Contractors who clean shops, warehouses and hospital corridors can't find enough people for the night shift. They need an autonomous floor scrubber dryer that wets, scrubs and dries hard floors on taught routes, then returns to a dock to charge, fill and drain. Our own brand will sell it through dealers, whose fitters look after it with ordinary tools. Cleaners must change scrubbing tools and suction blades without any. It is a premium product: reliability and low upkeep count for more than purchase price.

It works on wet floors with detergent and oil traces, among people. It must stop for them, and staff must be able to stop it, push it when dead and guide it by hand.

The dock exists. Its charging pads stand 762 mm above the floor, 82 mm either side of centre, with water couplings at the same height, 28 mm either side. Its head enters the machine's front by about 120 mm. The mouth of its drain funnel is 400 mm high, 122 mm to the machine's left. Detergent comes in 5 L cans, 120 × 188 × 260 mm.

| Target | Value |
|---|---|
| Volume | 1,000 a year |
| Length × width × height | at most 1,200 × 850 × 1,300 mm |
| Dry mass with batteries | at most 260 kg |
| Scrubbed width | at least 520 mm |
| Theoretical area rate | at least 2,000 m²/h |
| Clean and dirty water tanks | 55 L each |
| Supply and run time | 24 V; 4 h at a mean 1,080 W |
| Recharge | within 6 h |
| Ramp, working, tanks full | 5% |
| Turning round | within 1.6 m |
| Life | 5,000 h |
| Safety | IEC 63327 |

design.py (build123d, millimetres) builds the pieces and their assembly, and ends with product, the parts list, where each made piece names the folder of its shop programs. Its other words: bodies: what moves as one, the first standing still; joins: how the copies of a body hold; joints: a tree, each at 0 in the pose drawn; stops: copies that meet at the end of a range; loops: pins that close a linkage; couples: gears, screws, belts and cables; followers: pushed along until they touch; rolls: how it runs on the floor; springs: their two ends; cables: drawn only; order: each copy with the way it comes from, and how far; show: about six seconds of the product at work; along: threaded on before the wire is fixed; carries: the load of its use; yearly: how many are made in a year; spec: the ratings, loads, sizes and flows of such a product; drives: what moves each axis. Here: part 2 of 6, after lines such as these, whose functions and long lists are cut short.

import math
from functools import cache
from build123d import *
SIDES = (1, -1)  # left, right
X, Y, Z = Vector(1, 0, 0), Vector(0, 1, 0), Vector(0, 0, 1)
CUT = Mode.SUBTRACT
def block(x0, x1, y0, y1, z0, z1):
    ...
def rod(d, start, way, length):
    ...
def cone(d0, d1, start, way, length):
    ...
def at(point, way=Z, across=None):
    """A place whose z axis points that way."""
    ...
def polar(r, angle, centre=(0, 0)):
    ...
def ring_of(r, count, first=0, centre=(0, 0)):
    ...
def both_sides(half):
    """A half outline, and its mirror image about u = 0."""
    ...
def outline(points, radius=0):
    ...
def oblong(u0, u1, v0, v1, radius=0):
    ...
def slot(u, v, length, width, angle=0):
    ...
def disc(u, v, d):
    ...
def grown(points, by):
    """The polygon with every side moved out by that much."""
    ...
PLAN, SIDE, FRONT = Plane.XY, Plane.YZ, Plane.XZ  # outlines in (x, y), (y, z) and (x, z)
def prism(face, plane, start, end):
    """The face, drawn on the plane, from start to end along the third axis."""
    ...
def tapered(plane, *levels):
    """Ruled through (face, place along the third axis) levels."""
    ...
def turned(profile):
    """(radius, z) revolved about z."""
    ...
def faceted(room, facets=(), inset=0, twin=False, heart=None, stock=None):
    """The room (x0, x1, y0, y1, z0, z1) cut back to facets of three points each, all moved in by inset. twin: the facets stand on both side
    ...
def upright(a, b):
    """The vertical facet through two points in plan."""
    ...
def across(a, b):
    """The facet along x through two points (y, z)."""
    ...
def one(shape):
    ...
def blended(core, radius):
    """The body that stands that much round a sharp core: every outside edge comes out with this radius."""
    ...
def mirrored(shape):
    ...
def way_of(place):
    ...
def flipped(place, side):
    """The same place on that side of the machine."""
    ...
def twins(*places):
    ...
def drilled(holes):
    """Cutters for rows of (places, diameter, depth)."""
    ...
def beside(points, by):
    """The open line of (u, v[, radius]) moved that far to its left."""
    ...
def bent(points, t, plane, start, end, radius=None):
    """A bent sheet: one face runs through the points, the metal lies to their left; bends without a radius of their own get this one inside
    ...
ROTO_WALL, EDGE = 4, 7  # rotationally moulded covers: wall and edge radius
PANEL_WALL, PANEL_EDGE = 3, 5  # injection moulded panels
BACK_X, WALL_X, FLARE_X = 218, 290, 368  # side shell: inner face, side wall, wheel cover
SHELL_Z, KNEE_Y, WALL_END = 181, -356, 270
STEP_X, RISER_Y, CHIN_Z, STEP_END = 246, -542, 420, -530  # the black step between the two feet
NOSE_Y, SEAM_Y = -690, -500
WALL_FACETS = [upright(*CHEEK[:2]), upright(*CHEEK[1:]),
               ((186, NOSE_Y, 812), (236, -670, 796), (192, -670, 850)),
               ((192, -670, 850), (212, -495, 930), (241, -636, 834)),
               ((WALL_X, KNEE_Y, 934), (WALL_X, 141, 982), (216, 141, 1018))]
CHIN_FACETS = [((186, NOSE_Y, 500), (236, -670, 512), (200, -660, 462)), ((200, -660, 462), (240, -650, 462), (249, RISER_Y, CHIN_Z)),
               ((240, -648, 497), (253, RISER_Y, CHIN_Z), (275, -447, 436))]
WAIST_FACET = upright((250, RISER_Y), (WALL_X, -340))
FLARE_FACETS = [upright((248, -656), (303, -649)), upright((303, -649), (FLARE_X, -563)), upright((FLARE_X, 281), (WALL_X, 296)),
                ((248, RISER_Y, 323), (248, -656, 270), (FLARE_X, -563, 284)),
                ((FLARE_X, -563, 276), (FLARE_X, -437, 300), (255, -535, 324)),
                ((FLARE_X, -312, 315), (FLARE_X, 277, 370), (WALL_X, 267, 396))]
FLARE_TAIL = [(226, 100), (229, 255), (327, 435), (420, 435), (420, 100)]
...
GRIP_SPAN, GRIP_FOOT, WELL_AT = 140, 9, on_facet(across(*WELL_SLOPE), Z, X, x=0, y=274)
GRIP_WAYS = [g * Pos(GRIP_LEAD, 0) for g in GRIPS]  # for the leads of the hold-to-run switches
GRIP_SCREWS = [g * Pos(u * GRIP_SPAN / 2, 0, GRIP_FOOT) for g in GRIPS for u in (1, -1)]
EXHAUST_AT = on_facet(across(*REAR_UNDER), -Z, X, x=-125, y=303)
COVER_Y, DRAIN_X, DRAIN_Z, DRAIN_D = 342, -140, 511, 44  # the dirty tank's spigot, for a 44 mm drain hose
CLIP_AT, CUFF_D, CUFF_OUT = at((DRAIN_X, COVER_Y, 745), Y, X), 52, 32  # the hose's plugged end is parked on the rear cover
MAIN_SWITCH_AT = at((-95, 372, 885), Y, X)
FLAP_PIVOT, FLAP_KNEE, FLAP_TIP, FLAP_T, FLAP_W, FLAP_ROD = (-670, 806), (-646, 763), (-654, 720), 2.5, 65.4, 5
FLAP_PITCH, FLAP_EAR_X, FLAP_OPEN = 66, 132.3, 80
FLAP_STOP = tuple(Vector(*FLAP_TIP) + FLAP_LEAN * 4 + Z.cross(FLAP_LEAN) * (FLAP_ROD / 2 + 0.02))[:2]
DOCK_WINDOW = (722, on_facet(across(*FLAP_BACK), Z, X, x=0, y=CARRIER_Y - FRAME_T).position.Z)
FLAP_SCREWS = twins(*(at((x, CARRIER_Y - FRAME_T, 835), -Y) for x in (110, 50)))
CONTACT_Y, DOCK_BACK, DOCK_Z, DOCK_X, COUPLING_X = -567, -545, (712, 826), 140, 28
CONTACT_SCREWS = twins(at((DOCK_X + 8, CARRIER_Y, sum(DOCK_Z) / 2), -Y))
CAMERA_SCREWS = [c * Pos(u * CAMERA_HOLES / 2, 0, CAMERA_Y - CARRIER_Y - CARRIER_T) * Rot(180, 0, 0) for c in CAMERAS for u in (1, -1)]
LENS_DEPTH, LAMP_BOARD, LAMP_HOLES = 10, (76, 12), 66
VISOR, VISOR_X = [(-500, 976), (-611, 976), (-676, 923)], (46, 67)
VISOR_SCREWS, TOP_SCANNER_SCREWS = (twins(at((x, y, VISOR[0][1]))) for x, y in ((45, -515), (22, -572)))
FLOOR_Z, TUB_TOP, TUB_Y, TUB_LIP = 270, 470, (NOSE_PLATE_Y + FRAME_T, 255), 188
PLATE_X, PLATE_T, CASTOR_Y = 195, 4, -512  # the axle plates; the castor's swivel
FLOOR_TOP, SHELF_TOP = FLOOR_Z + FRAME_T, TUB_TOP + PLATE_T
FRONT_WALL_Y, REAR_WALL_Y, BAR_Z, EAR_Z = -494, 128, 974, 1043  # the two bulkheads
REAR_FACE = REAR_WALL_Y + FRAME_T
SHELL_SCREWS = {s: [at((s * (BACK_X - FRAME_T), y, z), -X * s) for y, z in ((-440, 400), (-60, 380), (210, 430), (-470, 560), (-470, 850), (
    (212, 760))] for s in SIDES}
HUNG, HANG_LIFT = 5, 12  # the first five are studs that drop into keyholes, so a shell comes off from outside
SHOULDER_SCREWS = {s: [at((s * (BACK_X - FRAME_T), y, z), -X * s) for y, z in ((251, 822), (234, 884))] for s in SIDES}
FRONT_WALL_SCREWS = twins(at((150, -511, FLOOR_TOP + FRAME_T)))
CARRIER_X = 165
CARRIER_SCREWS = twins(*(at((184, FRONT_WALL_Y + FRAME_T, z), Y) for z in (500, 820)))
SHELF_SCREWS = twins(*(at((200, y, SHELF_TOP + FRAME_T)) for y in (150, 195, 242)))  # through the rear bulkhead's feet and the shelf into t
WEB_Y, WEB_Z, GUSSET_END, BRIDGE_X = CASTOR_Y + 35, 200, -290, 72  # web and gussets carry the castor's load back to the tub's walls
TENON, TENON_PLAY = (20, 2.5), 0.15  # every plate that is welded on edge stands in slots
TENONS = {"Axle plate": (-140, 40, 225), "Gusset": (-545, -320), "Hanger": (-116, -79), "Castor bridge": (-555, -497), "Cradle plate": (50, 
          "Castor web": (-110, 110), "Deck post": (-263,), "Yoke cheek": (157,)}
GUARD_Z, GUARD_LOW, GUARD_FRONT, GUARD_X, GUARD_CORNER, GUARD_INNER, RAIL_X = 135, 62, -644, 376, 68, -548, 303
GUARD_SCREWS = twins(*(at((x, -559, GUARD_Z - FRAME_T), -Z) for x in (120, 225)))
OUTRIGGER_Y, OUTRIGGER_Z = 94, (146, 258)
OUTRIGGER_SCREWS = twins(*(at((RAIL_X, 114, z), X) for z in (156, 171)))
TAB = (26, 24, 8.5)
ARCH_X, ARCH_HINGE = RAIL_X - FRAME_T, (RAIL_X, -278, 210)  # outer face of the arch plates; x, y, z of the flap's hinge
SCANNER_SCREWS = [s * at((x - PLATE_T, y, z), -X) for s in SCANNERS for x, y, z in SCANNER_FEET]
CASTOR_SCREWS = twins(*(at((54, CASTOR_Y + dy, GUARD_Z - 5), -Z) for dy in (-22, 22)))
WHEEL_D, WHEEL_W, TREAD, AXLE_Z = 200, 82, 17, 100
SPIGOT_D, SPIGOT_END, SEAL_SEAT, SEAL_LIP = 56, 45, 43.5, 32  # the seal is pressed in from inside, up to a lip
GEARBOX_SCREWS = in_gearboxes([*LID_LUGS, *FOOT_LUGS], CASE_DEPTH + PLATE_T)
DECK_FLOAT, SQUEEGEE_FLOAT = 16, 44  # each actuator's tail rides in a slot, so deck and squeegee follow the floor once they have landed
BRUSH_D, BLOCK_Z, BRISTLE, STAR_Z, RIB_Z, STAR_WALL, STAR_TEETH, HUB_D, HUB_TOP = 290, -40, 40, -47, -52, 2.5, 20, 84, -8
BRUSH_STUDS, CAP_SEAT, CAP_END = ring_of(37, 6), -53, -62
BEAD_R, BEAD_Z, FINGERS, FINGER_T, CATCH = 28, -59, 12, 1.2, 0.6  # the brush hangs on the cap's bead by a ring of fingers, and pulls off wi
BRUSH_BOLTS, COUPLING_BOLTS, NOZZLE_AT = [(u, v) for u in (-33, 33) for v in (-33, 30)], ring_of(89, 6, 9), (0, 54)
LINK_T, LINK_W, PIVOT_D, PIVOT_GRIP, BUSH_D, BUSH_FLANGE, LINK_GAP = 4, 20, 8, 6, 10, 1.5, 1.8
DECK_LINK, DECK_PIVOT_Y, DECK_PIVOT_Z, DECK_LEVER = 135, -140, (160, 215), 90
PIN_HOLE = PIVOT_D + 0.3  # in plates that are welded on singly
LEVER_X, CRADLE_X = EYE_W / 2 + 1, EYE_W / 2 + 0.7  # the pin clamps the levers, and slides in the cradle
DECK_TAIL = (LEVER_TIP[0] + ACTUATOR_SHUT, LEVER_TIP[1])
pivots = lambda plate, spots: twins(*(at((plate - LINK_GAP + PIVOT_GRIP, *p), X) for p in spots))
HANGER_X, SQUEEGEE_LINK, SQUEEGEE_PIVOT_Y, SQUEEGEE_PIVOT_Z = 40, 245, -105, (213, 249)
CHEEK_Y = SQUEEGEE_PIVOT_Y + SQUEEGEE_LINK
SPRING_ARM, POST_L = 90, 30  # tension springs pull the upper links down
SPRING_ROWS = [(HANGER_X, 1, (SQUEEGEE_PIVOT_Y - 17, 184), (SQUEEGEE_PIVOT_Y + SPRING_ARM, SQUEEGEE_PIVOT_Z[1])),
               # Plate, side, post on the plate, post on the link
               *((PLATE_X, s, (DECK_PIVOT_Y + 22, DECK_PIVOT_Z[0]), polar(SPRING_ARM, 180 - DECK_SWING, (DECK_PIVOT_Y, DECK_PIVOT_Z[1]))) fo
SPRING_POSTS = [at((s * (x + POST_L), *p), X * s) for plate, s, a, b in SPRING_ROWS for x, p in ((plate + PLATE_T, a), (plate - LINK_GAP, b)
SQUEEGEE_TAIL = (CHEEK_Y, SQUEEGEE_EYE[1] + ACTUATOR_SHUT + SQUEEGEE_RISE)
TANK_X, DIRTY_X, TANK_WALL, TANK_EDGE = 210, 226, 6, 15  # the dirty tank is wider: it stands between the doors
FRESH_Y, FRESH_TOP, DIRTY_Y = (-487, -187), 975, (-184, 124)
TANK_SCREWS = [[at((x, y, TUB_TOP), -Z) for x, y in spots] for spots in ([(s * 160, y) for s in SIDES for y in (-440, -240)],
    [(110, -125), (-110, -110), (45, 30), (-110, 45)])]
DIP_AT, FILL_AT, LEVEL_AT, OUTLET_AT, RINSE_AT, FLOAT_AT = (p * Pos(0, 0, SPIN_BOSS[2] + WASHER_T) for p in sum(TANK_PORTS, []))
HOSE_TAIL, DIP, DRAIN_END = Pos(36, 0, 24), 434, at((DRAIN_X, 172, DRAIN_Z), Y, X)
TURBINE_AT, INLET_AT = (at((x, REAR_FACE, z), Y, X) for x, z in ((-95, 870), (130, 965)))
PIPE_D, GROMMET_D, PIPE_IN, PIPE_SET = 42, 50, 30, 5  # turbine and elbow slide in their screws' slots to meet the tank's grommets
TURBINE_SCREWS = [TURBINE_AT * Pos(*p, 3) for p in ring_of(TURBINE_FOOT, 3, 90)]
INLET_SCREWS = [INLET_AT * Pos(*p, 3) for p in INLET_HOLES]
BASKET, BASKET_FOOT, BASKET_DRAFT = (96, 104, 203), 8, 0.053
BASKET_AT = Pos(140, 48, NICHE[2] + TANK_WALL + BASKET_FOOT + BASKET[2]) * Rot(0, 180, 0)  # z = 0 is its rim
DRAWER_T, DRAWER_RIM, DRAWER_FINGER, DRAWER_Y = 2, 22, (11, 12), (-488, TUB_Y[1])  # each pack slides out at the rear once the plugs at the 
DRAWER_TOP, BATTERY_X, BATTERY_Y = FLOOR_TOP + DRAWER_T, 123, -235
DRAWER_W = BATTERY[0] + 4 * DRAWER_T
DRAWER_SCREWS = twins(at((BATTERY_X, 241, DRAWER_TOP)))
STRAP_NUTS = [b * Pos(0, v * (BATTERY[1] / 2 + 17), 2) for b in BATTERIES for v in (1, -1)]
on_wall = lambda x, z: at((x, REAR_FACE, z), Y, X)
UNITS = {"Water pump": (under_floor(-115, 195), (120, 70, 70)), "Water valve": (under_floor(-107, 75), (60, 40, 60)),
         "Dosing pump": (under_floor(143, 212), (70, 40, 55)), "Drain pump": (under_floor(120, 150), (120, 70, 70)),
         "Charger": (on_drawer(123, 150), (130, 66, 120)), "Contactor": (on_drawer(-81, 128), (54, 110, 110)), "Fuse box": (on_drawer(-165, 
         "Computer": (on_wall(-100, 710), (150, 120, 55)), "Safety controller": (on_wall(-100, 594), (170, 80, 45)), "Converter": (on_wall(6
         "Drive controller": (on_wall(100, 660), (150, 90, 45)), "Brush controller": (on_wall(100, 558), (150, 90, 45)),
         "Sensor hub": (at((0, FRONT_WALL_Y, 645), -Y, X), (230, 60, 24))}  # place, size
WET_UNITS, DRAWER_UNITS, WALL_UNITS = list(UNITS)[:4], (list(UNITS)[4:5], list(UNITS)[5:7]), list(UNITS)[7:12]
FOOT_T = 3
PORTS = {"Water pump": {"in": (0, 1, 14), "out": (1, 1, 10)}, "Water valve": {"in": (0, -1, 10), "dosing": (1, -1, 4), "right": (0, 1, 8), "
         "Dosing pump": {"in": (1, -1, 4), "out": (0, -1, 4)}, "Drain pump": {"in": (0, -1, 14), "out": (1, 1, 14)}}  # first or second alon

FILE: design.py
def port(name, key):
    (place, (length, width, height)), (k, side, _) = UNITS[name], PORTS[name][key]
    return place * at(((2 * k - 3) * length / 8, side * (width / 2 + 12), height / 2), Y * side)


unit_screws = lambda name: [UNITS[name][0] * Pos(u * (UNITS[name][1][0] / 2 + 7), 0, FOOT_T) for u in (1, -1)]
DRAWER_NUTS = [[*STRAP_NUTS[2 * k:2 * k + 2], *(p for name in DRAWER_UNITS[k] for p in unit_screws(name))] for k in (0, 1)]
DRAWER_STUDS = [[Pos(p.position.X, p.position.Y, FLOOR_TOP) for p in nuts] for nuts in DRAWER_NUTS]
PUMP_NUTS = [p for name in WET_UNITS for p in unit_screws(name)]
PUMP_STUDS = [p * Pos(0, 0, -FOOT_T - FRAME_T) for p in PUMP_NUTS]
WALL_SCREWS, HUB_SCREWS = [p for name in WALL_UNITS for p in unit_screws(name)] + TURBINE_SCREWS + INLET_SCREWS, unit_screws("Sensor hub")
TURBINE_SOCKET, CAMERA_SOCKET, SIDE_CAMERA_SOCKET = at((0, -48, 95), -Y, X), at((0, 0, -SOCKET_H), -Z, X), at((0, 0, -22 - SOCKET_H), -Z, X)
TOP_SCANNER_SOCKET = at((0, -543, 956), Y, X)
BOARD_AT, BOARD, BOARD_LIFT = on_wall(100, 800), (130, 80), 10
BOARD_HOLES = [(u * (BOARD[0] / 2 - 5), v * (BOARD[1] / 2 - 5)) for u in (1, -1) for v in (1, -1)]
TERMINALS = [13.5 * (k - 3.5) for k in range(8)]  # supply, six outputs, serial link
BOX = (146, 96, 45)
BOX_SCREWS = [BOARD_AT * Pos(u * (BOX[0] / 2 + 12), 0, 1.5) for u in (1, -1)]
LID_HINGE_SCREWS = twins(*(at((188, y, EAR_Z + 8)) for y in (146, 176)))
HOSE_X, HOSE_Z = 144, 252  # the suction and drain hoses run forward under the floor
FLOOR_WAYS = [(0, -310, 44), (0, 96, 26), (0, 233, 26), *((s * x, -548, 26) for s in SIDES for x in (105, HOSE_X))]  # x, y, diameter of the cable ways
SHELF_WAY, DOSING_WAY, GUSSET_WAY = (0, 210, 168, 70), (150, 119), (-535, 248)
FRONT_WAYS = [(0, 410, 80), *((s * COUPLING_X, (FILL_AT * HOSE_TAIL).position.Z, 26) for s in SIDES)]  # x, z, diameter
CARRIER_WAYS, GROMMET_WALL = [(122, 560, 44), *((0, s[1], 16) for s in CAMERA_SLOTS)], 2
FLOOR_GROMMETS = [(at((x, y, FLOOR_TOP)), d) for x, y, d in FLOOR_WAYS]
FRAME_GROMMETS = [(at((PLATE_X + PLATE_T, *GUSSET_WAY), X), 16), (at((-PLATE_X - PLATE_T, 150, 245), -X), 26)]
WEB_GROMMETS = [(p, 16) for p in twins(at((HOSE_X, WEB_Y + PLATE_T, HOSE_Z), Y))]
FRONT_GROMMETS = [(at((x, FRONT_WALL_Y, z), -Y), d) for x, z, d in FRONT_WAYS]
CARRIER_GROMMETS = [(at((x, CARRIER_Y + CARRIER_T, z), Y), d) for x, z, d in CARRIER_WAYS]
REAR_GROMMETS = [(p, 16) for p in twins(SHOULDER_PORTS[0] * Pos(0, 0, FRAME_T))]
NOSE_GROMMETS = [(p, 16) for p in twins(at((146, NOSE_PLATE_Y, 238), -Y))]
SHELF_GROMMETS, COVER_GROMMETS = [(at((*DOSING_WAY, SHELF_TOP)), 6)], [(EXHAUST_AT, 44)]
GRIP_GROMMETS = [(p * Pos(0, 0, -PANEL_WALL - PLATE_T) * Rot(180, 0, 0), 3) for p in GRIP_WAYS]
GROMMETS = [*FLOOR_GROMMETS, *FRAME_GROMMETS, *WEB_GROMMETS, *NOSE_GROMMETS, *FRONT_GROMMETS, *CARRIER_GROMMETS, *REAR_GROMMETS, *SHELF_GROMMETS, *COVER_GROMMETS,
            *GRIP_GROMMETS]
grommet_holes = lambda ways: [([p], d + 2 * GROMMET_WALL, 5) for p, d in ways]

# ---------------------------------------------------------------- the skin
def shell_back(e):
    """What lies inboard of a side shell."""
    return [faceted((100, BACK_X, -800, 500, 0, 1200), [upright((187, NOSE_Y), (BACK_X, SEAM_Y))], -e, heart=(120, 0, 600)),
            faceted((100, STEP_X + 2, -800, STEP_END + 1, 0, CHIN_Z + 2), (), -e), faceted((100, WHEEL_BAY_X, STEP_END + 1, 500, 0, WHEEL_BAY_Z), (), -e)]


@cache
def shell_core(e=EDGE):
    wall = faceted((150, WALL_X, -700, WALL_END, 280, 1030), [*WALL_FACETS, *CHIN_FACETS, across(*JAMB)], e)
    waist = faceted((150, WALL_X, STEP_END + 1, WALL_END, 240, 560), [WAIST_FACET], e)
    flare = faceted((150, FLARE_X, -660, 298, SHELL_Z, 440), FLARE_FACETS, e, heart=(300, 0, 250))
    return one(one(wall.fuse(waist, flare)).cut(
        *(prism(outline(grown(gap, e)), SIDE, 100, 400) for gap in (DOOR, ARCH, FLARE_TAIL)), faceted((322, 400, -460, 0, 100, 320), ARCH_BEVEL, -e,
            heart=(360, -150, 200)), *shell_back(e)) & block(0, 400, -800, 400, 0, JAMB_TOP - e))


def hollowed(core):
    """A rotational moulding's outside, and the room that an even wall leaves in it."""
    outside = blended(core, EDGE)
    return outside, blended(outside, -ROTO_WALL)


def thinned(start, length, u, v, near=0.6):
    """The wall comes out a little thinner round a sharp inside edge; u and v lead from the edge into the wall."""
    far = ROTO_WALL + 0.2
    return Solid.extrude(Face(Wire.make_polygon([Vector(start) + u * a + v * b for a, b in ((far, near), (far, far), (near, far))])), u.cross(v) * length)


@cache
def shell_skin():
    outside, room = hollowed(shell_core())
    dish = cone(26, 52, CHEEK_SONAR.position, X, 18)
    y = STEP_END + 1
    edges = [thinned((WHEEL_BAY_X, y - 4, WHEEL_BAY_Z), 52, Z, X, 0.3), thinned((WHEEL_BAY_X, -127, WHEEL_BAY_Z), 352, Z, X, 0.3),
             thinned((276, y, WHEEL_BAY_Z), 32, Z, -Y, 1),
             thinned((STEP_X + 2, y, WHEEL_BAY_Z + 6), 51, X, Y), thinned((BACK_X + 8, y, CHIN_Z + 2), 20, Y, Z)]
    return outside.cut(dish), room.cut(blended(dish, ROTO_WALL)).fuse(*edges)


def shell_holes():
    return [(SHELL_SCREWS[1], INSERT_HOLE, 12), (DOOR_HINGE_SCREWS[1][0], TRIM_HOLE, 14), ([CHEEK_SONAR], SONAR_D, 14),
            ([ARCH_SONAR], SONAR_D, 14), ([LATCH_KEEP], 10, 12), (SHELL_PORTS, 16, 10)]


def roto_piece(skin, holes, *openings):
    outside, room = skin
    with BuildPart() as piece:
        add(outside)
        add(room, mode=CUT)
        add([*drilled(holes), *openings], mode=CUT)
    return piece.part


@cache
def make_left_shell():
    return roto_piece(shell_skin(), shell_holes())


def make_right_shell():
    return mirrored(make_left_shell())


def shoulder_core(e=EDGE):
    body = faceted((BACK_X, 368, 113, 336, 690, SHOULDER_Z), SHOULDER_FACETS, e, heart=(270, 270, 880))
    return one(body.cut(*(faceted((100, 500, 0, 400, 600, 1200), [front, HORN_UNDER], -e - JAMB_GAP, heart=(300, 100, 900))
                          for front in (SHOULDER_FACE, across(*JAMB)))))


@cache
def shoulder_skin():
    return hollowed(shoulder_core())


def shoulder_holes():
    return [(SHOULDER_SCREWS[1], INSERT_HOLE, 12), (INLAY_SCREWS[1], TRIM_HOLE, 14), (SHOULDER_PORTS[:1], 21, 10), (SHOULDER_PORTS[1:], 16, 10)]


def make_left_shoulder():
    return roto_piece(shoulder_skin(), shoulder_holes(), prism(slot(0, 0, *SIDE_CAMERA), PLAN, -6, 2).moved(SHOULDER_EYE))


def make_right_shoulder():
    return mirrored(make_left_shoulder())


@cache
def door_core(e=EDGE):
    wall = faceted((DOOR_X, WALL_X, -700, WALL_END, CHIN_Z - 20, 1030), WALL_FACETS, e)
    return one(one(wall & prism(outline(grown(DOOR, -DOOR_GAP - e)), SIDE, 100, 400)).cut(faceted((LATCH[3], 400, -500, LATCH[0], *LATCH[1:3]), (), -e)))


@cache
def door_skin():
    return hollowed(door_core())


def door_holes():
    return [(DOOR_HINGE_SCREWS[1][1], TRIM_HOLE, 14), (LATCH_SCREWS[:2], TRIM_HOLE, 14)]


def make_left_door():
    return roto_piece(door_skin(), door_holes())


def make_right_door():
    return mirrored(make_left_door())


@cache
def lid_core(e=EDGE):
    top, *arcs = [Vector(r, 0, z) for r, z in LID_CROWN]
    inner = Edge.make_tangent_arc(top, X, arcs[0])
    outer = Edge.make_tangent_arc(arcs[0], inner % 1, arcs[-1])
    sunk = [[edge @ t + (edge % t).cross(Y) * -e for t in (0, 0.5, 1)] for edge in (inner, outer)]
    foot = [sunk[1][2], Vector(sunk[1][2].X, 0, 900), Vector(0, 0, 900), sunk[0][0]]
    section = Face(Wire([*(Edge.make_three_point_arc(*p) for p in sunk), *(Edge.make_line(p, q) for p, q in zip(foot, foot[1:]))]))
    brow = LID_BROW - e * math.sqrt(2)
    dome = (Solid.revolve(section, 360, Axis.Z) & cone(2 * brow - 40, 2 * brow + 400, (0, 0, LID_Z - 20), Z, 220)).solid().moved(Pos(0,
        LID_AXIS_Y) * Rot(0, 0, 90))
    lid = faceted((-320, 320, -640, LID_END, LID_Z, 1150), LID_FACETS, e, twin=True, heart=(0, -200, 1060), stock=dome)
    tail = outline(both_sides([(400, -700), (400, LID_NOTCH_Y - e), (LID_TAIL_X - e, LID_NOTCH_Y - e, e + 2), (LID_TAIL_X - e, 300)]))  # between the hinges
    return one(lid & prism(tail, PLAN, 900, 1200))


def badge_seat(place, size):
    """A shallow seat whose walls lean far enough to leave the mould upward."""
    w, h = size[0] / 2 + 1, size[1] / 2 + 1
    return tapered(PLAN, (oblong(-w, w, -h, h), 0), (oblong(-w - 7, w + 7, -h - 7, h + 10), 2 * BADGE_SINK)).moved(place)


@cache
def lid_skin():
    pad = faceted((-130, 130, -597, -440, 1000, PAD_Z + 0.4), PAD_FACETS, EDGE, twin=True, heart=(0, -500, 1040))
    pocket = lambda by: faceted((-100, 100, -640, -300, PAD_Z, 1200), POCKET_FACETS, -by, twin=True, heart=(0, -450, 1100))
    seats = [badge_seat(FRONT_BADGE_AT, FRONT_BADGE), *(badge_seat(p, SIDE_BADGE) for p in SIDE_BADGES)]
    body = lambda edge: blended(lid_core(), edge).fuse(blended(pad, edge))
    return one(body(EDGE).cut(pocket(0), *seats)), one(body(EDGE - ROTO_WALL).cut(blended(pocket(1.5), ROTO_WALL - 1.5),
        *(blended(d, ROTO_WALL) for d in seats)))


def lid_holes():
    return [(LID_PLUGS, 12, 12), (BEACON_PLATE_SCREWS, TRIM_HOLE, 12), ([STOP_AT], 36, 12), ([BEACON_AT], 50, 12), (BADGE_PEGS, PEG_D + 0.1, 10),
            (LID_FRAME_SCREWS, INSERT_HOLE, 12), ([LID_PORT], 20, 10)]


def make_lid():
    return roto_piece(lid_skin(), lid_holes())


def lens_window(place):
    """The bevelled seat of a lamp lens."""
    return tapered(PLAN, (outline(grown(LENS, -1.6), 1.4), -4), (outline(grown(LENS, 0.8), 3.8), 2)).moved(place)


def boss(place, length):
    """A drafted boss whose end lies at the place, cored down to the wall for an M6 insert."""
    p, w = place.position, way_of(place)
    return cone(BOSS_D, BOSS_D + length * BOSS_TAPER, p, -w, length), cone(BOSS_HOLE, BOSS_HOLE - (length - 2.5) * BOSS_TAPER, p, -w, length - 2.5)


@cache
def front_panel_form():
    """Outside, inside, and what lies behind the rim."""
    e, far = PANEL_EDGE, -460
    main = faceted((-230, 230, NOSE_Y, far, 380, 1000), PANEL_FACETS, e, twin=True, heart=(0, -600, 650))
    nose = faceted((-100, 100, NOSE_Y - 4, far, 815, 1000), NOSE_FACETS, e, twin=True, heart=(0, -600, 850))
    left = [faceted((40, 230, -640, far, 850, 1000), BROW_FACETS, e, heart=(130, -560, 900)), faceted((150, 230, -600, far, 880, 1000), POST_FACETS, e,
        heart=(198, -510, 940)),
            faceted((40, 200, -608, far, 885, 1000), RAMP_FACETS, e, heart=(95, -540, 920)),
            faceted((100, 200, -560, far, 900, 1000), TERRACE_FACETS, e, heart=(150, -490, 930))]
    recess = [faceted((-200, 200, -750, -670, 300, 900), LEDGE_FACETS, -e, twin=True, heart=(0, -680, 600)),
              faceted((-200, 200, -750, -600, 300, 720), RECESS_FACETS, -e, twin=True, heart=(0, -680, 600))]
    core = one(one(main.fuse(nose, *left, *(b.mirror(Plane.YZ) for b in left))).cut(*recess))
    dish = lambda by: cone(CAP_D + 6 + 1.8 * by, CAP_D + 22 + 1.8 * by, CAP_PLACE.position + Y * by, -Y, 60)
    outside, inside = blended(core, e).cut(dish(0)), blended(core, e - PANEL_WALL).cut(dish(PANEL_WALL))
    posts, pilots = zip(*(boss(p * Pos(0, 0, -CARRIER_T), depth) for p, depth in zip(PANEL_SCREWS, PANEL_BOSSES)))
    windows = [prism(outline(both_sides(FLAP_WINDOW), 5), FRONT, -700, -650), prism(outline(both_sides(TROUGH), 5), FRONT, -700, -440),
               *(prism(slot(*s), FRONT, -680, -620) for s in CAMERA_SLOTS), *(lens_window(p) for p in UPPER_LAMPS)]
    return outside.cut(*windows), inside.cut(*posts).fuse(*pilots), prism(outline([(RISER_Y, 300), (RISER_Y, 450), (SEAM_Y, 470), (SEAM_Y, 1100), (0, 1100),
        (0, 300)]), SIDE, -400, 400)


def moulding(form):
    outside, inside, behind = form
    return one(outside.cut(behind).cut(inside))


def front_panel_holes():
    return [([SPOUT_AT], SPOUT_D, 50), ([CAP_PLACE], CAP_HOLE, 6), (PANEL_TOP_SCREWS, 4.6, 4)]


def make_front_panel():
    with BuildPart() as panel:
        add(moulding(front_panel_form()))
        add(drilled(front_panel_holes()), mode=CUT)
    return panel.part


@cache
def step_cover_form():
    e, far = PANEL_EDGE, -460
    foot = faceted((-260, 260, STEP_FRONT, far, 150, 400), [*STEP_FACETS, across(*STEP_TOP)], e, twin=True, heart=(0, -560, 240))
    riser = faceted((-260, 260, RISER_Y, far, 250, 440), [STEP_FACETS[0], across((RISER_Y, CHIN_Z - 1), (far, CHIN_Z + 1))], e, twin=True, heart=(0, -500, 350))
    core = one(foot.fuse(riser))
    bay = lambda by: tapered(FRONT, (outline(grown(both_sides(LAMP_BAY), by + 4), 3), STEP_FRONT - LAMP_SINK), (outline(grown(both_sides(LAMP_BAY), by - 2), 3),
        STEP_FRONT + LAMP_SINK + by))
    dishes = lambda by: [cone(28 + 2 * by, 52 + 2 * by, p.position + Y * by, -Y, 14) for p in FRONT_SONARS]
    outside, inside = blended(core, e).cut(bay(0), *dishes(0)), blended(core, e - PANEL_WALL).cut(bay(PANEL_WALL), *dishes(PANEL_WALL))
    posts, pilots = zip(*(boss(p * Pos(0, 0, -FRAME_T), NOSE_PLATE_Y - STEP_FRONT - 2 - LAMP_SINK * (abs(p.position.X) < LAMP_BAY[0][0])) for p in STEP_SCREWS))
    return outside.cut(*drilled([(FRONT_SONARS, SONAR_D, 6)]),
                       *(lens_window(p) for p in LOWER_LAMPS)), inside.cut(*posts).fuse(*pilots), prism(outline(STEP_RIM), SIDE, -400, 400)


def make_step_cover():
    with BuildPart() as cover:
        add(moulding(step_cover_form()))
    return cover.part


def towers(places, by):
    """Sunk seats for the screws that hold a rear cover."""
    return [cone(14 + 2 * by, 20 + 2 * by, p.position - Y * by, Y, 110) for p in places]


@cache
def console_form():
    e, far = PANEL_EDGE, 150
    sides, under = upright((CONSOLE_X, 190), (CONSOLE_X - 4, 370)), across((REAR_Y, CONSOLE_Z), (370, CONSOLE_Z + 12))
    wings = faceted((-230, 230, far, 350, 700, 1100), [sides, under, across(*WELL_SLOPE)], e, twin=True, heart=(0, 280, 880))
    desk = faceted((-230, 230, far, 372, 700, 1100), [upright((156, 190), (146, 370)), under, across(*DISPLAY_SLOPE)], e, twin=True, heart=(0, 280, 880))
    core = one(wings.fuse(desk))
    behind = prism(outline([(REAR_Y, 600), (REAR_Y, 905), (196, 940), (196, 1200), (0, 1200), (0, 600)]), SIDE, -400, 400)
    return blended(core, e).cut(*towers(CONSOLE_SCREWS, 0), *drilled([(CONSOLE_SCREWS, 5.5, 6)])), blended(core,
        e - PANEL_WALL).cut(*towers(CONSOLE_SCREWS, PANEL_WALL)), behind


def console_holes():
    return [(DISPLAY_SCREWS, 4.5, 6), ([p * Pos(0, 0, -GRIP_FOOT) for p in GRIP_SCREWS], 7, 6), ([DISPLAY_AT], 24, 6), ([MAIN_SWITCH_AT], 22, 6),
            (GRIP_WAYS, 8, 6)]


def make_console():
    with BuildPart() as console:
        add(moulding(console_form()))
        add(drilled(console_holes()), mode=CUT)
    return console.part


@cache
def rear_cover_form():
    e = PANEL_EDGE
    facets = [upright((CONSOLE_X + 2, REAR_Y), (CONSOLE_X, 340)), upright((CONSOLE_X, 318), (158, COVER_Y)),
              across((REAR_Y, CONSOLE_Z - 2), (COVER_Y, CONSOLE_Z - 6)), across(*REAR_UNDER)]
    core = faceted((-230, 230, 230, COVER_Y, 180, 900), facets, e, twin=True, heart=(0, 300, 500))
    openings = [prism(oblong(-70, 70, 150, 300, 20), FRONT, 220, 360), prism(slot(DRAIN_X, DRAIN_Z + 45, 120, 56, 90), FRONT, 320, 360),
                *(prism(slot(0, z, 200, 8), FRONT, 330, 350) for z in range(660, 760, 18))]  # the suction hose, the drain hose, vents for the controls
    return (blended(core, e).cut(*towers(REAR_SCREWS, 0), *drilled([(REAR_SCREWS, 5.5, 6)]), *openings),
            blended(core, e - PANEL_WALL).cut(*towers(REAR_SCREWS, PANEL_WALL)),
            block(-400, 400, 0, REAR_Y, 100, 1000))


def rear_cover_holes():
    return [*grommet_holes(COVER_GROMMETS), ([CLIP_AT], 5.5, 4)]


def make_rear_cover():
    with BuildPart() as cover:
        add(moulding(rear_cover_form()))
        add(drilled(rear_cover_holes()), mode=CUT)
    return cover.part

# ---------------------------------------------------------------- small mouldings and trim
def cup(face_at, depth, wall, draft=0.02):
    """Outside and inside of a drafted cup that opens at z = 0; face_at(by) is its outline grown by that much."""
    return tapered(PLAN, (face_at(0), 0), (face_at(-draft * depth), depth)), tapered(PLAN, (face_at(-wall + draft), -1),
        (face_at(-wall - draft * (depth - wall)), depth - wall))


BELOW = block(-500, 500, -500, 500, -200, 0)


def lens_form():
    """Its rim is z = 0; one bevel frames its face, the other seats in the panel."""
    rim = lambda by, z: (outline(grown(LENS, by), max(by + 3, 0.5)), z)
    outside = tapered(PLAN, rim(-3, 1.4), rim(-0.02, 0.6), rim(0, 0), rim(-1.2, -3), rim(-1.35, -LENS_DEPTH))
    inside = tapered(PLAN, rim(-3.1, -0.6), rim(-2.95, -LENS_DEPTH - 1))
    spots = [(u * LAMP_HOLES / 2, 0, -LENS_DEPTH) for u in (1, -1)]
    return outside, inside.cut(*(cone(4.6, 4.9, p, Z, 10) for p in spots)).fuse(*(cone(1.8, 1.6, Vector(p) - Z / 2, Z, 9.6) for p in spots)), BELOW.moved(Pos(0, 0,
        -LENS_DEPTH))


def make_lens():
    with BuildPart() as lens:
        add(moulding(lens_form()))
    return lens.part


def cap_form():
    """A thin skirt centres the cap. Slits free two fingers of it, which snap behind the panel"""
    r, plug, (width, slit, catch) = CAP_D / 2, CAP_HOLE / 2, CAP_FINGER
    skirt = turned([(0, -8), (plug - 0.3, -8), (plug - 0.05, 0), (r, 0), (r - 0.1, 2.5, 1), (0, 2.5)])
    ramp = turned([(0, -7.5), (plug - 0.5, -7.5), (plug + catch, -3.6), (plug + catch, -PANEL_WALL - 0.05), (0, -PANEL_WALL - 0.05)])
    barbs = ramp & block(-r, r, -(width + slit) / 2, (width + slit) / 2, -9, 0)
    slits = [prism(outline([(y - 0.15, -9), (y + slit + 0.15, -9), (y + slit, 0), (y, 0)]), SIDE, -plug - 1, plug + 1) for y in (width / 2, -width / 2 - slit)]
    return skirt.fuse(barbs).cut(*slits), turned([(0, 0), (plug - 1.3, 0), (plug - 1.2, -9), (0, -9)]), BELOW.moved(Pos(0, 0, -8))


def make_front_cap():
    with BuildPart() as cap:
        add(moulding(cap_form()))
    return cap.part


def tab_form():
    outside, inside = cup(lambda by: oblong(-TAB[0] / 2 - by, TAB[0] / 2 + by, -TAB[1] / 2 - by, TAB[1] / 2 + by, 4 + by), TAB[2], 1.6)
    return outside, inside.cut(cone(6, 6.3, (0, 0, 0), Z, TAB[2])).fuse(cone(2.3, 2.1, (0, 0, -0.5), Z, TAB[2] - 0.8)), BELOW


def make_release_tab():
    with BuildPart() as tab:
        add(moulding(tab_form()))
    return tab.part


def dome_form():
    flutes = lambda r: outline([polar(r - 0.7 * (k % 2), k * 5) for k in range(72)])
    return tapered(PLAN, (flutes(36), 0), (flutes(30), 58), (flutes(28), 61)), cone(66.2, 54, (0, 0, -1), Z, 60), BELOW


def make_beacon_dome():
    with BuildPart() as dome:
        add(moulding(dome_form()))
    return dome.part


def basket_form():
    """It stands on two ribs, with slots in floor and walls; the inlet bend lies in a notch of its rim and keeps it in place. Both pull forward, and lift out together."""
    x, y, high = BASKET[0] / 2, BASKET[1] / 2, BASKET[2]
    outside, inside = cup(lambda by: oblong(-x - by, x + by, -y - by, y + by, 18 + by), high, 2, BASKET_DRAFT)
    comb = outline([(-1.2, high - 100), (1.2, high - 100), (2.2, high + 1), (-2.2, high + 1)])
    walls = [prism(comb.moved(Pos(u, 0)), plane, s * (reach - BASKET_DRAFT * high - 3), s * reach).cut(inside)
             for plane, reach in ((FRONT, y), (SIDE, x)) for s in SIDES for u in range(-24, 25, 12)]
    floor = [prism(slot(0, v, 48, 4), PLAN, high - 4, high + 1) for v in range(-32, 33, 8)]
    feet = [tapered(PLAN, (slot(s * 29, 0, 56, 2, 90), high - 1), (slot(s * 29, 0, 55.4, 1.4, 90), high + BASKET_FOOT)) for s in SIDES]
    notch = rod(PIPE_D + 8, (BASKET_AT.inverse() * INLET_AT).position, -Y, 50)
    return outside.cut(*walls, *floor).fuse(*feet), inside.fuse(notch), BELOW


def make_debris_basket():
    with BuildPart() as basket:
        add(moulding(basket_form()))
    return basket.part


def coupling_form():
    """Drawn as it hangs: the toothed centre, the ribs and the fingers point down."""
    pitch, web, bore = 360 / STAR_TEETH, BLOCK_Z - 3, BEAD_R + 0.2
    teeth = [polar(r, k * pitch + a) for k in range(STAR_TEETH) for r, a in ((46, -5.6), (59, -4), (59, 4), (46, 5.6))]
    drains = ring_of(57, STAR_TEETH // 2, pitch / 2)  # the water is flung out to these, and falls inside the bristles
    star = lambda by, z: (outline(grown(teeth, by)), z)
    rib = tapered(PLAN, (oblong(57, 79, -0.8, 0.8), RIB_Z + 2), (oblong(56.8, 79, -1, 1), web + 1))
    skirt = turned([(bore, STAR_Z + 1), (bore - 0.1, BEAD_Z + 3.6), (BEAD_R - CATCH, BEAD_Z + 1.7), (BEAD_R - CATCH, BEAD_Z + 0.55), (bore, BEAD_Z - 0.15),
                    (bore + FINGER_T - 0.2, BEAD_Z - 0.15), (bore + FINGER_T, STAR_Z + 1)])
    slit = prism(outline([(-2.2, CAP_END), (2.2, CAP_END), (1.8, STAR_Z), (-1.8, STAR_Z)]), SIDE, 20, 35)
    outside = rod(196, (0, 0, web), Z, 3).fuse(tapered(PLAN, star(-0.2, STAR_Z), star(0, web + 1)),
                                               turned([(78.2, RIB_Z), (79.8, RIB_Z), (80, web + 1), (78, web + 1)]),
                                               *(rib.rotate(Axis.Z, k * pitch) for k in range(STAR_TEETH)))
    holes = [rod(d, (*p, RIB_Z - 1), Z, 20) for d, spots in ((6.6, BRUSH_STUDS), (7, drains), (4.6, COUPLING_BOLTS)) for p in spots]
    fingers = skirt.cut(*(slit.rotate(Axis.Z, 360 * k / FINGERS) for k in range(FINGERS)))
    inside = tapered(PLAN, star(-STAR_WALL, STAR_Z + STAR_WALL), star(0.2 - STAR_WALL, BLOCK_Z + 1))
    # The core forms the catches
    throat = turned([(0, BEAD_Z + 1.7), (BEAD_R - CATCH, BEAD_Z + 1.7), (bore - 0.1, BEAD_Z + 3.6), (bore, STAR_Z + 1), (bore, BLOCK_Z), (0, BLOCK_Z)])
    return outside.cut(*holes).fuse(fingers, throat), inside.fuse(throat), block(-200, 200, -200, 200, BLOCK_Z, 50)


def make_brush_coupling():
    with BuildPart() as coupling:
        add(moulding(coupling_form()))
    return coupling.part


def flat(face, plane, start, t, holes=()):
    """A flat cut piece with its holes."""
    with BuildPart() as piece:
        add(prism(face, plane, start, start + t))
        if holes:
            add(drilled(holes), mode=CUT)
    return piece.part


def badge_form(size, pegs):
    """A blank plate with two hollow pegs behind it, barbed on their outer sides."""
    plate = prism(oblong(-size[0] / 2, size[0] / 2, -size[1] / 2, size[1] / 2, 2), PLAN, 0, BADGE_T)
    r, catch = PEG_D / 2, -ROTO_WALL - 0.1
    peg = turned([(0, -8), (r - 0.3, -8), (r + BARB, catch - 0.4), (r + BARB, catch), (r, catch), (r, 0), (0, 0)])
    peg = peg.cut(block(-5, 0, -5, 5, -9, 0).cut(rod(PEG_D, (0, 0, 1), -Z, 11)))
    return plate.fuse(*(peg.moved(Pos(*p) * Rot(0, 0, 180 * (p[0] < 0))) for p in pegs)), Compound([cone(1.9, 1.6, (*p, -9), Z, 8)
        for p in pegs]), BELOW.moved(Pos(0, 0, -8))


def make_side_badge():
    with BuildPart() as badge:
        add(moulding(badge_form(SIDE_BADGE, SIDE_PEGS)))
    return badge.part


def make_front_badge():
    with BuildPart() as badge:
        add(moulding(badge_form(FRONT_BADGE, FRONT_PEGS)))
    return badge.part


def make_left_inlay():
    with BuildPart() as inlay:
        add(prism(outline(INLAY, 6), PLAN, 0, INLAY_T).moved(INLAY_AT))
        add(drilled([(INLAY_SCREWS[1], 4.6, 4), ([REAR_LAMP_AT], 12, 4)]), mode=CUT)
    return inlay.part


def make_right_inlay():
    return mirrored(make_left_inlay())


def make_beacon_plate():
    holes = [(BEACON_PLATE_SCREWS, 4.6, 4), ([STOP_AT], 22.3, 4), ([BEACON_AT], 14, 4), (BEACON_SCREWS, 4.5, 4)]  # 22.3: the hole of IEC 60947-5-1
    return flat(outline(both_sides([(22, -541), (42, -440), (42, -359)]), 4), PLAN, PAD_Z, BEACON_PLATE_T, holes)


def make_scanner_bezel():
    return flat(outline(both_sides([*BEZEL, *BEZEL_OPENING])), PLAN, 0, BEZEL_T)


def flap_section():
    leaf = [(FLAP_PIVOT[0] - 3, FLAP_PIVOT[1] - 3), (*FLAP_KNEE, 3), FLAP_TIP]
    return (outline([*leaf, *beside(leaf, FLAP_T)[::-1]]) + disc(*FLAP_PIVOT, 11) - disc(*FLAP_PIVOT, FLAP_ROD + 0.3)).face()


def make_dock_flap():
    return flat(flap_section(), SIDE, -FLAP_W / 2, FLAP_W)


def make_flap_rod():
    with BuildPart() as pin:
        Cylinder(FLAP_ROD / 2, 2 * (FLAP_EAR_X + FRAME_T))
    return pin.part


SPOUT = [(4.3, 0), (19, 0), (SPOUT_D / 2 - 0.05, 18), (SPOUT_D / 2 - 0.05, 46), (5.7, 46), (5.7, 59), (5.2, 60), (4.3, 60)]


def revolved(profile, *cuts):
    with BuildPart() as piece:
        with BuildSketch(Plane.XZ):
            add(outline(profile))
        revolve(axis=Axis.Z)
        if cuts:
            add(list(cuts), mode=CUT)
    return piece.part


def make_drain_spout():
    return revolved(SPOUT)


def make_visor():
    (narrow, wide), top, slope = VISOR_X, VISOR[0][1], math.dist(*VISOR[1:]) - 6
    peak = at((0, *VISOR[2]), X.cross(Vector(0, *VISOR[1]) - Vector(0, *VISOR[2])), X)
    with BuildPart() as visor:
        add(bent(VISOR, 2, SIDE, -wide + 4, wide - 4))
        add(bent([(wide, top - 28), (wide, top), (-wide, top), (-wide, top - 28)], 2, FRONT, -604, -546))
        add([prism(outline([(s * narrow, -0.1), (s * (wide - 4), slope), (s * 90, slope), (s * 90, -0.1)]), PLAN, -4, 4).moved(peak) for s in SIDES], mode=CUT)
        add(drilled([(VISOR_SCREWS + TOP_SCANNER_SCREWS, 4.5, 3)]), mode=CUT)
    return visor.part


# ---------------------------------------------------------------- frame: S235, laser cut, bent and welded
def keyholes(studs):
    """The stud lies on the slot's floor; its head passes the round opening above."""
    shape = (slot(0, HANG_LIFT / 2 + 0.2, HANG_LIFT + PIVOT_D + 0.4, PIVOT_D + 0.4, 90) + disc(0, HANG_LIFT, 14.5)).face()
    return [prism(shape, SIDE, -FRAME_T - 1, FRAME_T + 1).moved(Pos(p.position)) for s in SIDES for p in SHELL_SCREWS[s][studs]]


def tenons(name, z, way=1):
    """The tabs on a plate's edge at that height."""
    return [oblong(u - TENON[0] / 2, u + TENON[0] / 2, *sorted((z - way, z + way * TENON[1]))) for u in TENONS[name]]


def mortises(name, z, *planes, plane=SIDE):
    """The slots for them, for plates that begin at these places."""
    long = TENON[0] / 2 + TENON_PLAY
    return [prism(oblong(u - long, u + long, z - 10, z + 10), plane, w - TENON_PLAY, w + PLATE_T + TENON_PLAY) for u in TENONS[name] for w in planes]


def make_tub():
    lip, t = TUB_LIP, FRAME_T
    with BuildPart() as tub:
        add(bent([(-lip, TUB_TOP), (-BACK_X, TUB_TOP), (-BACK_X, FLOOR_Z), (BACK_X, FLOOR_Z), (BACK_X, TUB_TOP), (lip, TUB_TOP)], t, FRONT, *TUB_Y))
        add([block(s * (BACK_X - 2 * t), s * 300, -700, FRONT_WALL_Y + 4, 0, 600) for s in SIDES] + [block(-300, 300, -700, FRONT_WALL_Y + 4, FLOOR_TOP + 1,
            600)], mode=CUT)
        add(prism(oblong(-CRADLE_X - 7, CRADLE_X + 7, -178, -102, 5), PLAN, FLOOR_Z - 1, FLOOR_TOP + 1), mode=CUT)  # the deck's lever
        add(prism(oblong(-CRADLE_X + 0.4, CRADLE_X - 0.4, CHEEK_Y - 26, CHEEK_Y + 70, 5), PLAN, FLOOR_Z - 1, FLOOR_TOP + 1), mode=CUT)  # the squeegee's actuator
        add(drilled(grommet_holes(FLOOR_GROMMETS)), mode=CUT)
        for name, x in (("Axle plate", PLATE_X), ("Gusset", PLATE_X), ("Hanger", HANGER_X), ("Castor bridge", BRIDGE_X), ("Cradle plate", CRADLE_X)):
            add(mortises(name, FLOOR_Z, x, -x - PLATE_T), mode=CUT)
        add(mortises("Castor web", FLOOR_Z, WEB_Y, plane=FRONT), mode=CUT)
        add([*keyholes(slice(3)), *drilled([(FRONT_WALL_SCREWS + DRAWER_SCREWS + SHELF_SCREWS, NUT6, 11), (PUMP_NUTS, STUD_D, 7)])], mode=CUT)
    return tub.part


def make_axle_plate():
    """One piece for both sides: it has the holes of either gearbox."""
    shape = [(-166, FLOOR_Z), (-166, 148, 10), (-131, 122, 10), (-62, 28, 12), (62, 28, 12), (140, 128, 10), (TUB_Y[1], 200, 10), (TUB_Y[1], FLOOR_Z)]
    spot = lambda y, z: at((PLATE_X + PLATE_T, y, z), X)
    lugs = {(round(p.position.Y), round(p.position.Z)) for p in GEARBOX_SCREWS}
    return flat((outline(shape) + tenons("Axle plate", FLOOR_Z)).face(), SIDE, PLATE_X, PLATE_T,
               [([spot(*p) for p in lugs] + [spot(p.position.Y, p.position.Z) for p in SCANNER_SCREWS[2:]], 6.6, 5), ([spot(0, AXLE_Z)], SPIGOT_D + 0.4, 5),
                ([spot(DECK_PIVOT_Y, z) for z in DECK_PIVOT_Z], BUSH_D, 5), ([spot(SQUEEGEE_PIVOT_Y, z) for z in SQUEEGEE_PIVOT_Z], 16, 5),
                ([spot(150, 245)], 26 + 2 * GROMMET_WALL, 5), ([spot(*SPRING_ROWS[1][2])], 6, 5)])


def make_nose_plate():
    with BuildPart() as plate:
        add(bent([(NOSE_PLATE_Y, FLOOR_TOP), (NOSE_PLATE_Y, GUARD_Z), (GUARD_INNER, GUARD_Z)], FRAME_T, SIDE, -236, 236))
        add(drilled([(STEP_SCREWS, 6.6, 4), (GUARD_SCREWS, NUT6, 8), *grommet_holes(NOSE_GROMMETS)]), mode=CUT)
    return plate.part


def make_gusset():
    y, z, tail = TUB_Y[0], GUARD_Z + FRAME_T, FLOOR_Z - 32
    shape = outline([(y, FLOOR_Z), (y, z + 5), (y + 5, z), (-540, z, 5), (-425, tail, 30), (GUSSET_END - 30, tail, 20), (GUSSET_END, FLOOR_Z - 10), (GUSSET_END, FLOOR_Z)])
    return flat((shape + tenons("Gusset", FLOOR_Z)).face(), SIDE, PLATE_X, PLATE_T, [(SCANNER_SCREWS[:2], 6.6, 5), *grommet_holes(FRAME_GROMMETS[:1])])


def make_castor_web():
    shape = oblong(-PLATE_X, PLATE_X, WEB_Z, FLOOR_Z) + tenons("Castor web", FLOOR_Z)
    key_ways = [at((p.position.X, WEB_Y + PLATE_T, p.position.Z), Y) for p in STEP_SCREWS[::2]]  # the step cover's inner screws go in through these
    return flat(shape.face(), FRONT, WEB_Y, PLATE_T, [*grommet_holes(WEB_GROMMETS), (key_ways, 16, 5)])


def make_castor_bridge():
    x = BRIDGE_X + PLATE_T
    with BuildPart() as bridge:
        add(bent([(-x, FLOOR_Z), (-x, GUARD_Z), (x, GUARD_Z), (x, FLOOR_Z)], PLATE_T, FRONT, TUB_Y[0], WEB_Y))
        add([prism(tab, SIDE, s * BRIDGE_X, s * x) for tab in tenons("Castor bridge", FLOOR_Z) for s in SIDES])
        add(block(-100, 100, -600, CASTOR_Y - 35, 0, GUARD_Z + 3 * PLATE_T), mode=CUT)  # its legs run on to the nose plate, which carries the load
        add(drilled([(CASTOR_SCREWS, 9, 12)]), mode=CUT)
    return bridge.part


def make_outrigger():
    """The same either way up."""
    with BuildPart() as arm:
        add(bent([(PLATE_X + PLATE_T, OUTRIGGER_Y), (ARCH_X, OUTRIGGER_Y), (ARCH_X, 126)], FRAME_T, PLAN, *OUTRIGGER_Z))
        add(drilled([([q for p in OUTRIGGER_SCREWS[:2] for q in (p, OUTRIGGER_FLIP * flipped(p, -1))], NUT6, 8)]), mode=CUT)
    return arm.part


OUTRIGGER_FLIP = Pos(0, 0, sum(OUTRIGGER_Z)) * Rot(0, 180, 0)


def make_hanger():
    y = SQUEEGEE_PIVOT_Y
    shape = outline([(y - 25, FLOOR_Z), (y - 25, 176, 8), (y, 176, 8), (y + 18, 193, 10), (y + 40, FLOOR_Z)]) + tenons("Hanger", FLOOR_Z)
    return flat(shape.face(), SIDE, HANGER_X, PLATE_T, [(pivots(HANGER_X, [(y, z) for z in SQUEEGEE_PIVOT_Z])[:2], BUSH_D, 5), (SPRING_POSTS[:1], 6, POST_L + 5)])


def make_cradle_plate():
    (y0, z0), (y1, z1) = DECK_TAIL, SQUEEGEE_TAIL
    top = z1 + SQUEEGEE_FLOAT + 14
    shape = outline([(y0 - 25, FLOOR_TOP), (y0 - 16, z0 + 14, 10), (y1 - 15, top, 10), (y1 + 15, top, 10), (y1 + 30, FLOOR_TOP)]) + tenons("Cradle plate", FLOOR_TOP, -1)
    slots = [slot(*polar(travel / 2, turn, tail), travel + PIVOT_D + 0.1, PIN_HOLE, turn) for tail, travel, turn in ((DECK_TAIL, DECK_FLOAT, 0), (SQUEEGEE_TAIL, SQUEEGEE_FLOAT, 90))]
    return flat((shape - slots).face(), SIDE, CRADLE_X, PLATE_T)


def make_front_bulkhead():
    y, t = FRONT_WALL_Y, FRAME_T
    with BuildPart() as wall:
        add(bent([(-537, BAR_Z - 13), (-537, BAR_Z), (y + t, BAR_Z), (y + t, FLOOR_TOP), (-524, FLOOR_TOP)][::-1], t, SIDE, -180, 180))
        add(bent([(-BACK_X, -452), (-BACK_X, y), (BACK_X, y), (BACK_X, -452)], t, PLAN, 480, 880))
        add(drilled(grommet_holes(FRONT_GROMMETS)), mode=CUT)
        add([*keyholes(slice(3, HUNG)), *drilled([(FRONT_WALL_SCREWS + CARRIER_SCREWS, 6.6, 4), (VISOR_SCREWS, NUT4, 6), (HUB_SCREWS, NUT5, 7)])], mode=CUT)
        add([rod(11, p.position, Z, 30) for p in PANEL_TOP_SCREWS], mode=CUT)  # for the key
        rim, top = BATTERY_X - (DRAWER_W - DRAWER_T) / 2, FLOOR_TOP + DRAWER_RIM
        add([block(s * rim - 1.6, s * rim + 1.6, y - 1, y + t + 1, top - DRAWER_FINGER[0] - 0.6, top + 0.6) for s in SIDES], mode=CUT)  # for the drawers' fingers
    return wall.part


def make_panel_tab():
    """Welded to the front bulkhead, under the top of the panel"""
    under = PANEL_TOP_SCREWS[0] * Pos(0, 0, -PANEL_WALL)
    reach = (FRONT_WALL_Y - (under * Pos(0, 0, -FRAME_T)).position.Y) / Plane(under).y_dir.Y
    return flat(outline([(-10, -7, 3), (10, -7, 3), (10, reach), (-10, reach)]) - disc(0, 0, 4), PLAN, -PANEL_WALL - FRAME_T, FRAME_T)


def make_rear_bulkhead():
    y, t, lip, knee = REAR_WALL_Y, FRAME_T, 180, SHELF_TOP + 12
    tabs = [p.position.Z for p in REAR_SCREWS[:2] + CONSOLE_SCREWS[:1]]
    with BuildPart() as wall:
        add(bent([(190, EAR_Z), (y, EAR_Z), (y, knee)], t, SIDE, -BACK_X + 2 * t, BACK_X - 2 * t))
        add(bent([(-lip, REAR_Y), (-BACK_X, REAR_Y), (-BACK_X, y), (BACK_X, y), (BACK_X, REAR_Y), (lip, REAR_Y)], t, PLAN, knee, EAR_Z - 3 * t))
        foot = bent([(lip + 4, SHELF_TOP), (BACK_X, SHELF_TOP), (BACK_X, knee + 1)], t, FRONT, y + 3 * t, TUB_Y[1])
        add([foot, foot.mirror(Plane.YZ)])
        add(block(-300, 300, 190, 300, 900, EAR_Z - 2 * t), mode=CUT)
        add([block(-300, 300, REAR_Y - 2 * t, 300, low + 15, high - 15) for low, high in zip(tabs, [*tabs[1:], 950])], mode=CUT)
        add(prism(oblong(DRAIN_X - 28, DRAIN_X + 28, 400, DRAIN_Z + 28, 27), FRONT, 100, 200), mode=CUT)
        add(prism(oblong(-LID_TAIL_X - 5, LID_TAIL_X + 5, 995, 1100, 10), FRONT, 100, 200), mode=CUT)
        add(drilled([(SHELL_SCREWS[1][HUNG:] + SHELL_SCREWS[-1][HUNG:] + SHOULDER_SCREWS[1] + SHOULDER_SCREWS[-1] + SHELF_SCREWS, 6.6, 4),
                     ([TURBINE_AT, INLET_AT], PIPE_D + 2 * PIPE_SET + 2, 4), ([FLOAT_AT * Pos(0, 0, t)], 44, 5), (LID_HINGE_SCREWS, NUT6, 12),
                     ([BOARD_AT * Pos(*p) for p in BOARD_HOLES], 3, 4), (WALL_SCREWS + BOX_SCREWS + CONSOLE_SCREWS + REAR_SCREWS, NUT5, 7), *grommet_holes(REAR_GROMMETS)]), mode=CUT)
    return wall.part


def make_left_grip_bracket():
    """It takes the push on the grip, and props the lid's hinge."""
    x, reach, top, knee = 205, GRIP_SPAN / 2 + 14, EAR_Z - FRAME_T, -PANEL_WALL - 2 * PLATE_T
    spot = lambda u, w: tuple((WELL_AT * Pos(0, u, w)).position)[1:]
    with BuildPart() as bracket:
        add(bent([(x, knee - 4), (x, -PANEL_WALL), (176, -PANEL_WALL)], PLATE_T, FRONT, -reach, reach).moved(WELL_AT))
        add(prism(outline([(REAR_FACE, 900), (REAR_FACE, top - 6), (REAR_FACE + 6, top), (176, top), spot(-reach, knee - 4), spot(reach, knee - 4)]), SIDE,
                  x - PLATE_T, x))
        add(drilled([(GRIP_SCREWS[:2], NUT6, GRIP_FOOT + 8), *grommet_holes(GRIP_GROMMETS[:1])]), mode=CUT)
    return bracket.part


def make_right_grip_bracket():
    return mirrored(make_left_grip_bracket())


def make_lid_frame():
    t, x, high = LID_FRAME_T, EAR_X, 72
    with BuildPart() as frame:
        add(bent([(-x, high), (-x, -t), (x, -t), (x, high)], t, FRONT, 124, 178))
        add(prism(outline([(100, high + 1), (100, high - 12), (124, high - 12), (136, high), (166, high), (178, high - 12), (200, high - 12), (200, high + 1)]),
                  SIDE, -200, 200), mode=CUT)
        add(prism(outline(both_sides([(208, -152, 10), (208, 96, 10), (x - 2 * t, 110), (x - 2 * t, 130)])), PLAN, -t, 0))
        add(prism(oblong(-90, 90, 120, 200, 12), PLAN, -t - 1, 1), mode=CUT)  # the cables pass here
        add(drilled([([LID_FRAME_AT.inverse() * p for p in places], d, t + 1) for places, d in ((LID_FRAME_SCREWS, 6.6), (LID_PEGS, LID_PEG_D))]), mode=CUT)
    return frame.part


def make_sensor_carrier():
    x, back = CARRIER_X, FRONT_WALL_Y - CARRIER_T
    with BuildPart() as carrier:
        add(bent([(-198, back), (-x, back), (-x, CARRIER_Y), (x, CARRIER_Y), (x, back), (198, back)], CARRIER_T, PLAN, 470, 850))
        add(prism(oblong(-FLAP_EAR_X - 2, FLAP_EAR_X + 2, DOCK_WINDOW[0], DOCK_WINDOW[1] + 2, 2), FRONT, CARRIER_Y - 1, CARRIER_Y + 4), mode=CUT)
        add(drilled(grommet_holes(CARRIER_GROMMETS)), mode=CUT)
        add(drilled([(PANEL_SCREWS, 6.6, 4), (CAMERA_SCREWS + CONTACT_SCREWS, 4.6, 4), (CARRIER_SCREWS, NUT6, 8), (FLAP_SCREWS, NUT4, 8)]), mode=CUT)
    return carrier.part


def make_flap_bracket():
    x, y, (low, high) = FLAP_EAR_X + FRAME_T, CARRIER_Y, (700, FLAP_SCREWS[0].position.Z + 9)
    ear = outline([(y + 1, low), (-640, low), (-665, 714), (-665, 772), (-680, 800), (-680, 816), (-630, high), (y + 1, high)])
    with BuildPart() as bracket:
        add(bent([(x, -690), (x, y), (-x, y), (-x, -690)], FRAME_T, PLAN, low, high))
        add(prism(ear, SIDE, -200, 200), mode=Mode.INTERSECT)
        add(block(-200, 200, y - 2 * FRAME_T - 1, y + 1, low, DOCK_WINDOW[1]), mode=CUT)
        add([rod(FLAP_ROD + 0.1, (-200, *p), X, 400) for p in (FLAP_PIVOT, FLAP_STOP)], mode=CUT)
        add(drilled([(FLAP_SCREWS, 4.6, 4)]), mode=CUT)
    return bracket.part


def make_shelf():
    elbows = [slot(*tuple((p * Pos(12, 0)).position)[:2], 68, 42, 90) for p in (OUTLET_AT, RINSE_AT)]
    return flat(oblong(-TANK_X - 1, TANK_X + 1, FRESH_Y[0], TUB_Y[1], 5) - [slot(*SHELF_WAY), *elbows], PLAN, TUB_TOP, PLATE_T,
                [(SHELF_SCREWS + TANK_SCREWS[1], 6.6, 8), (TANK_SCREWS[0], 11, 5), *grommet_holes(SHELF_GROMMETS)])
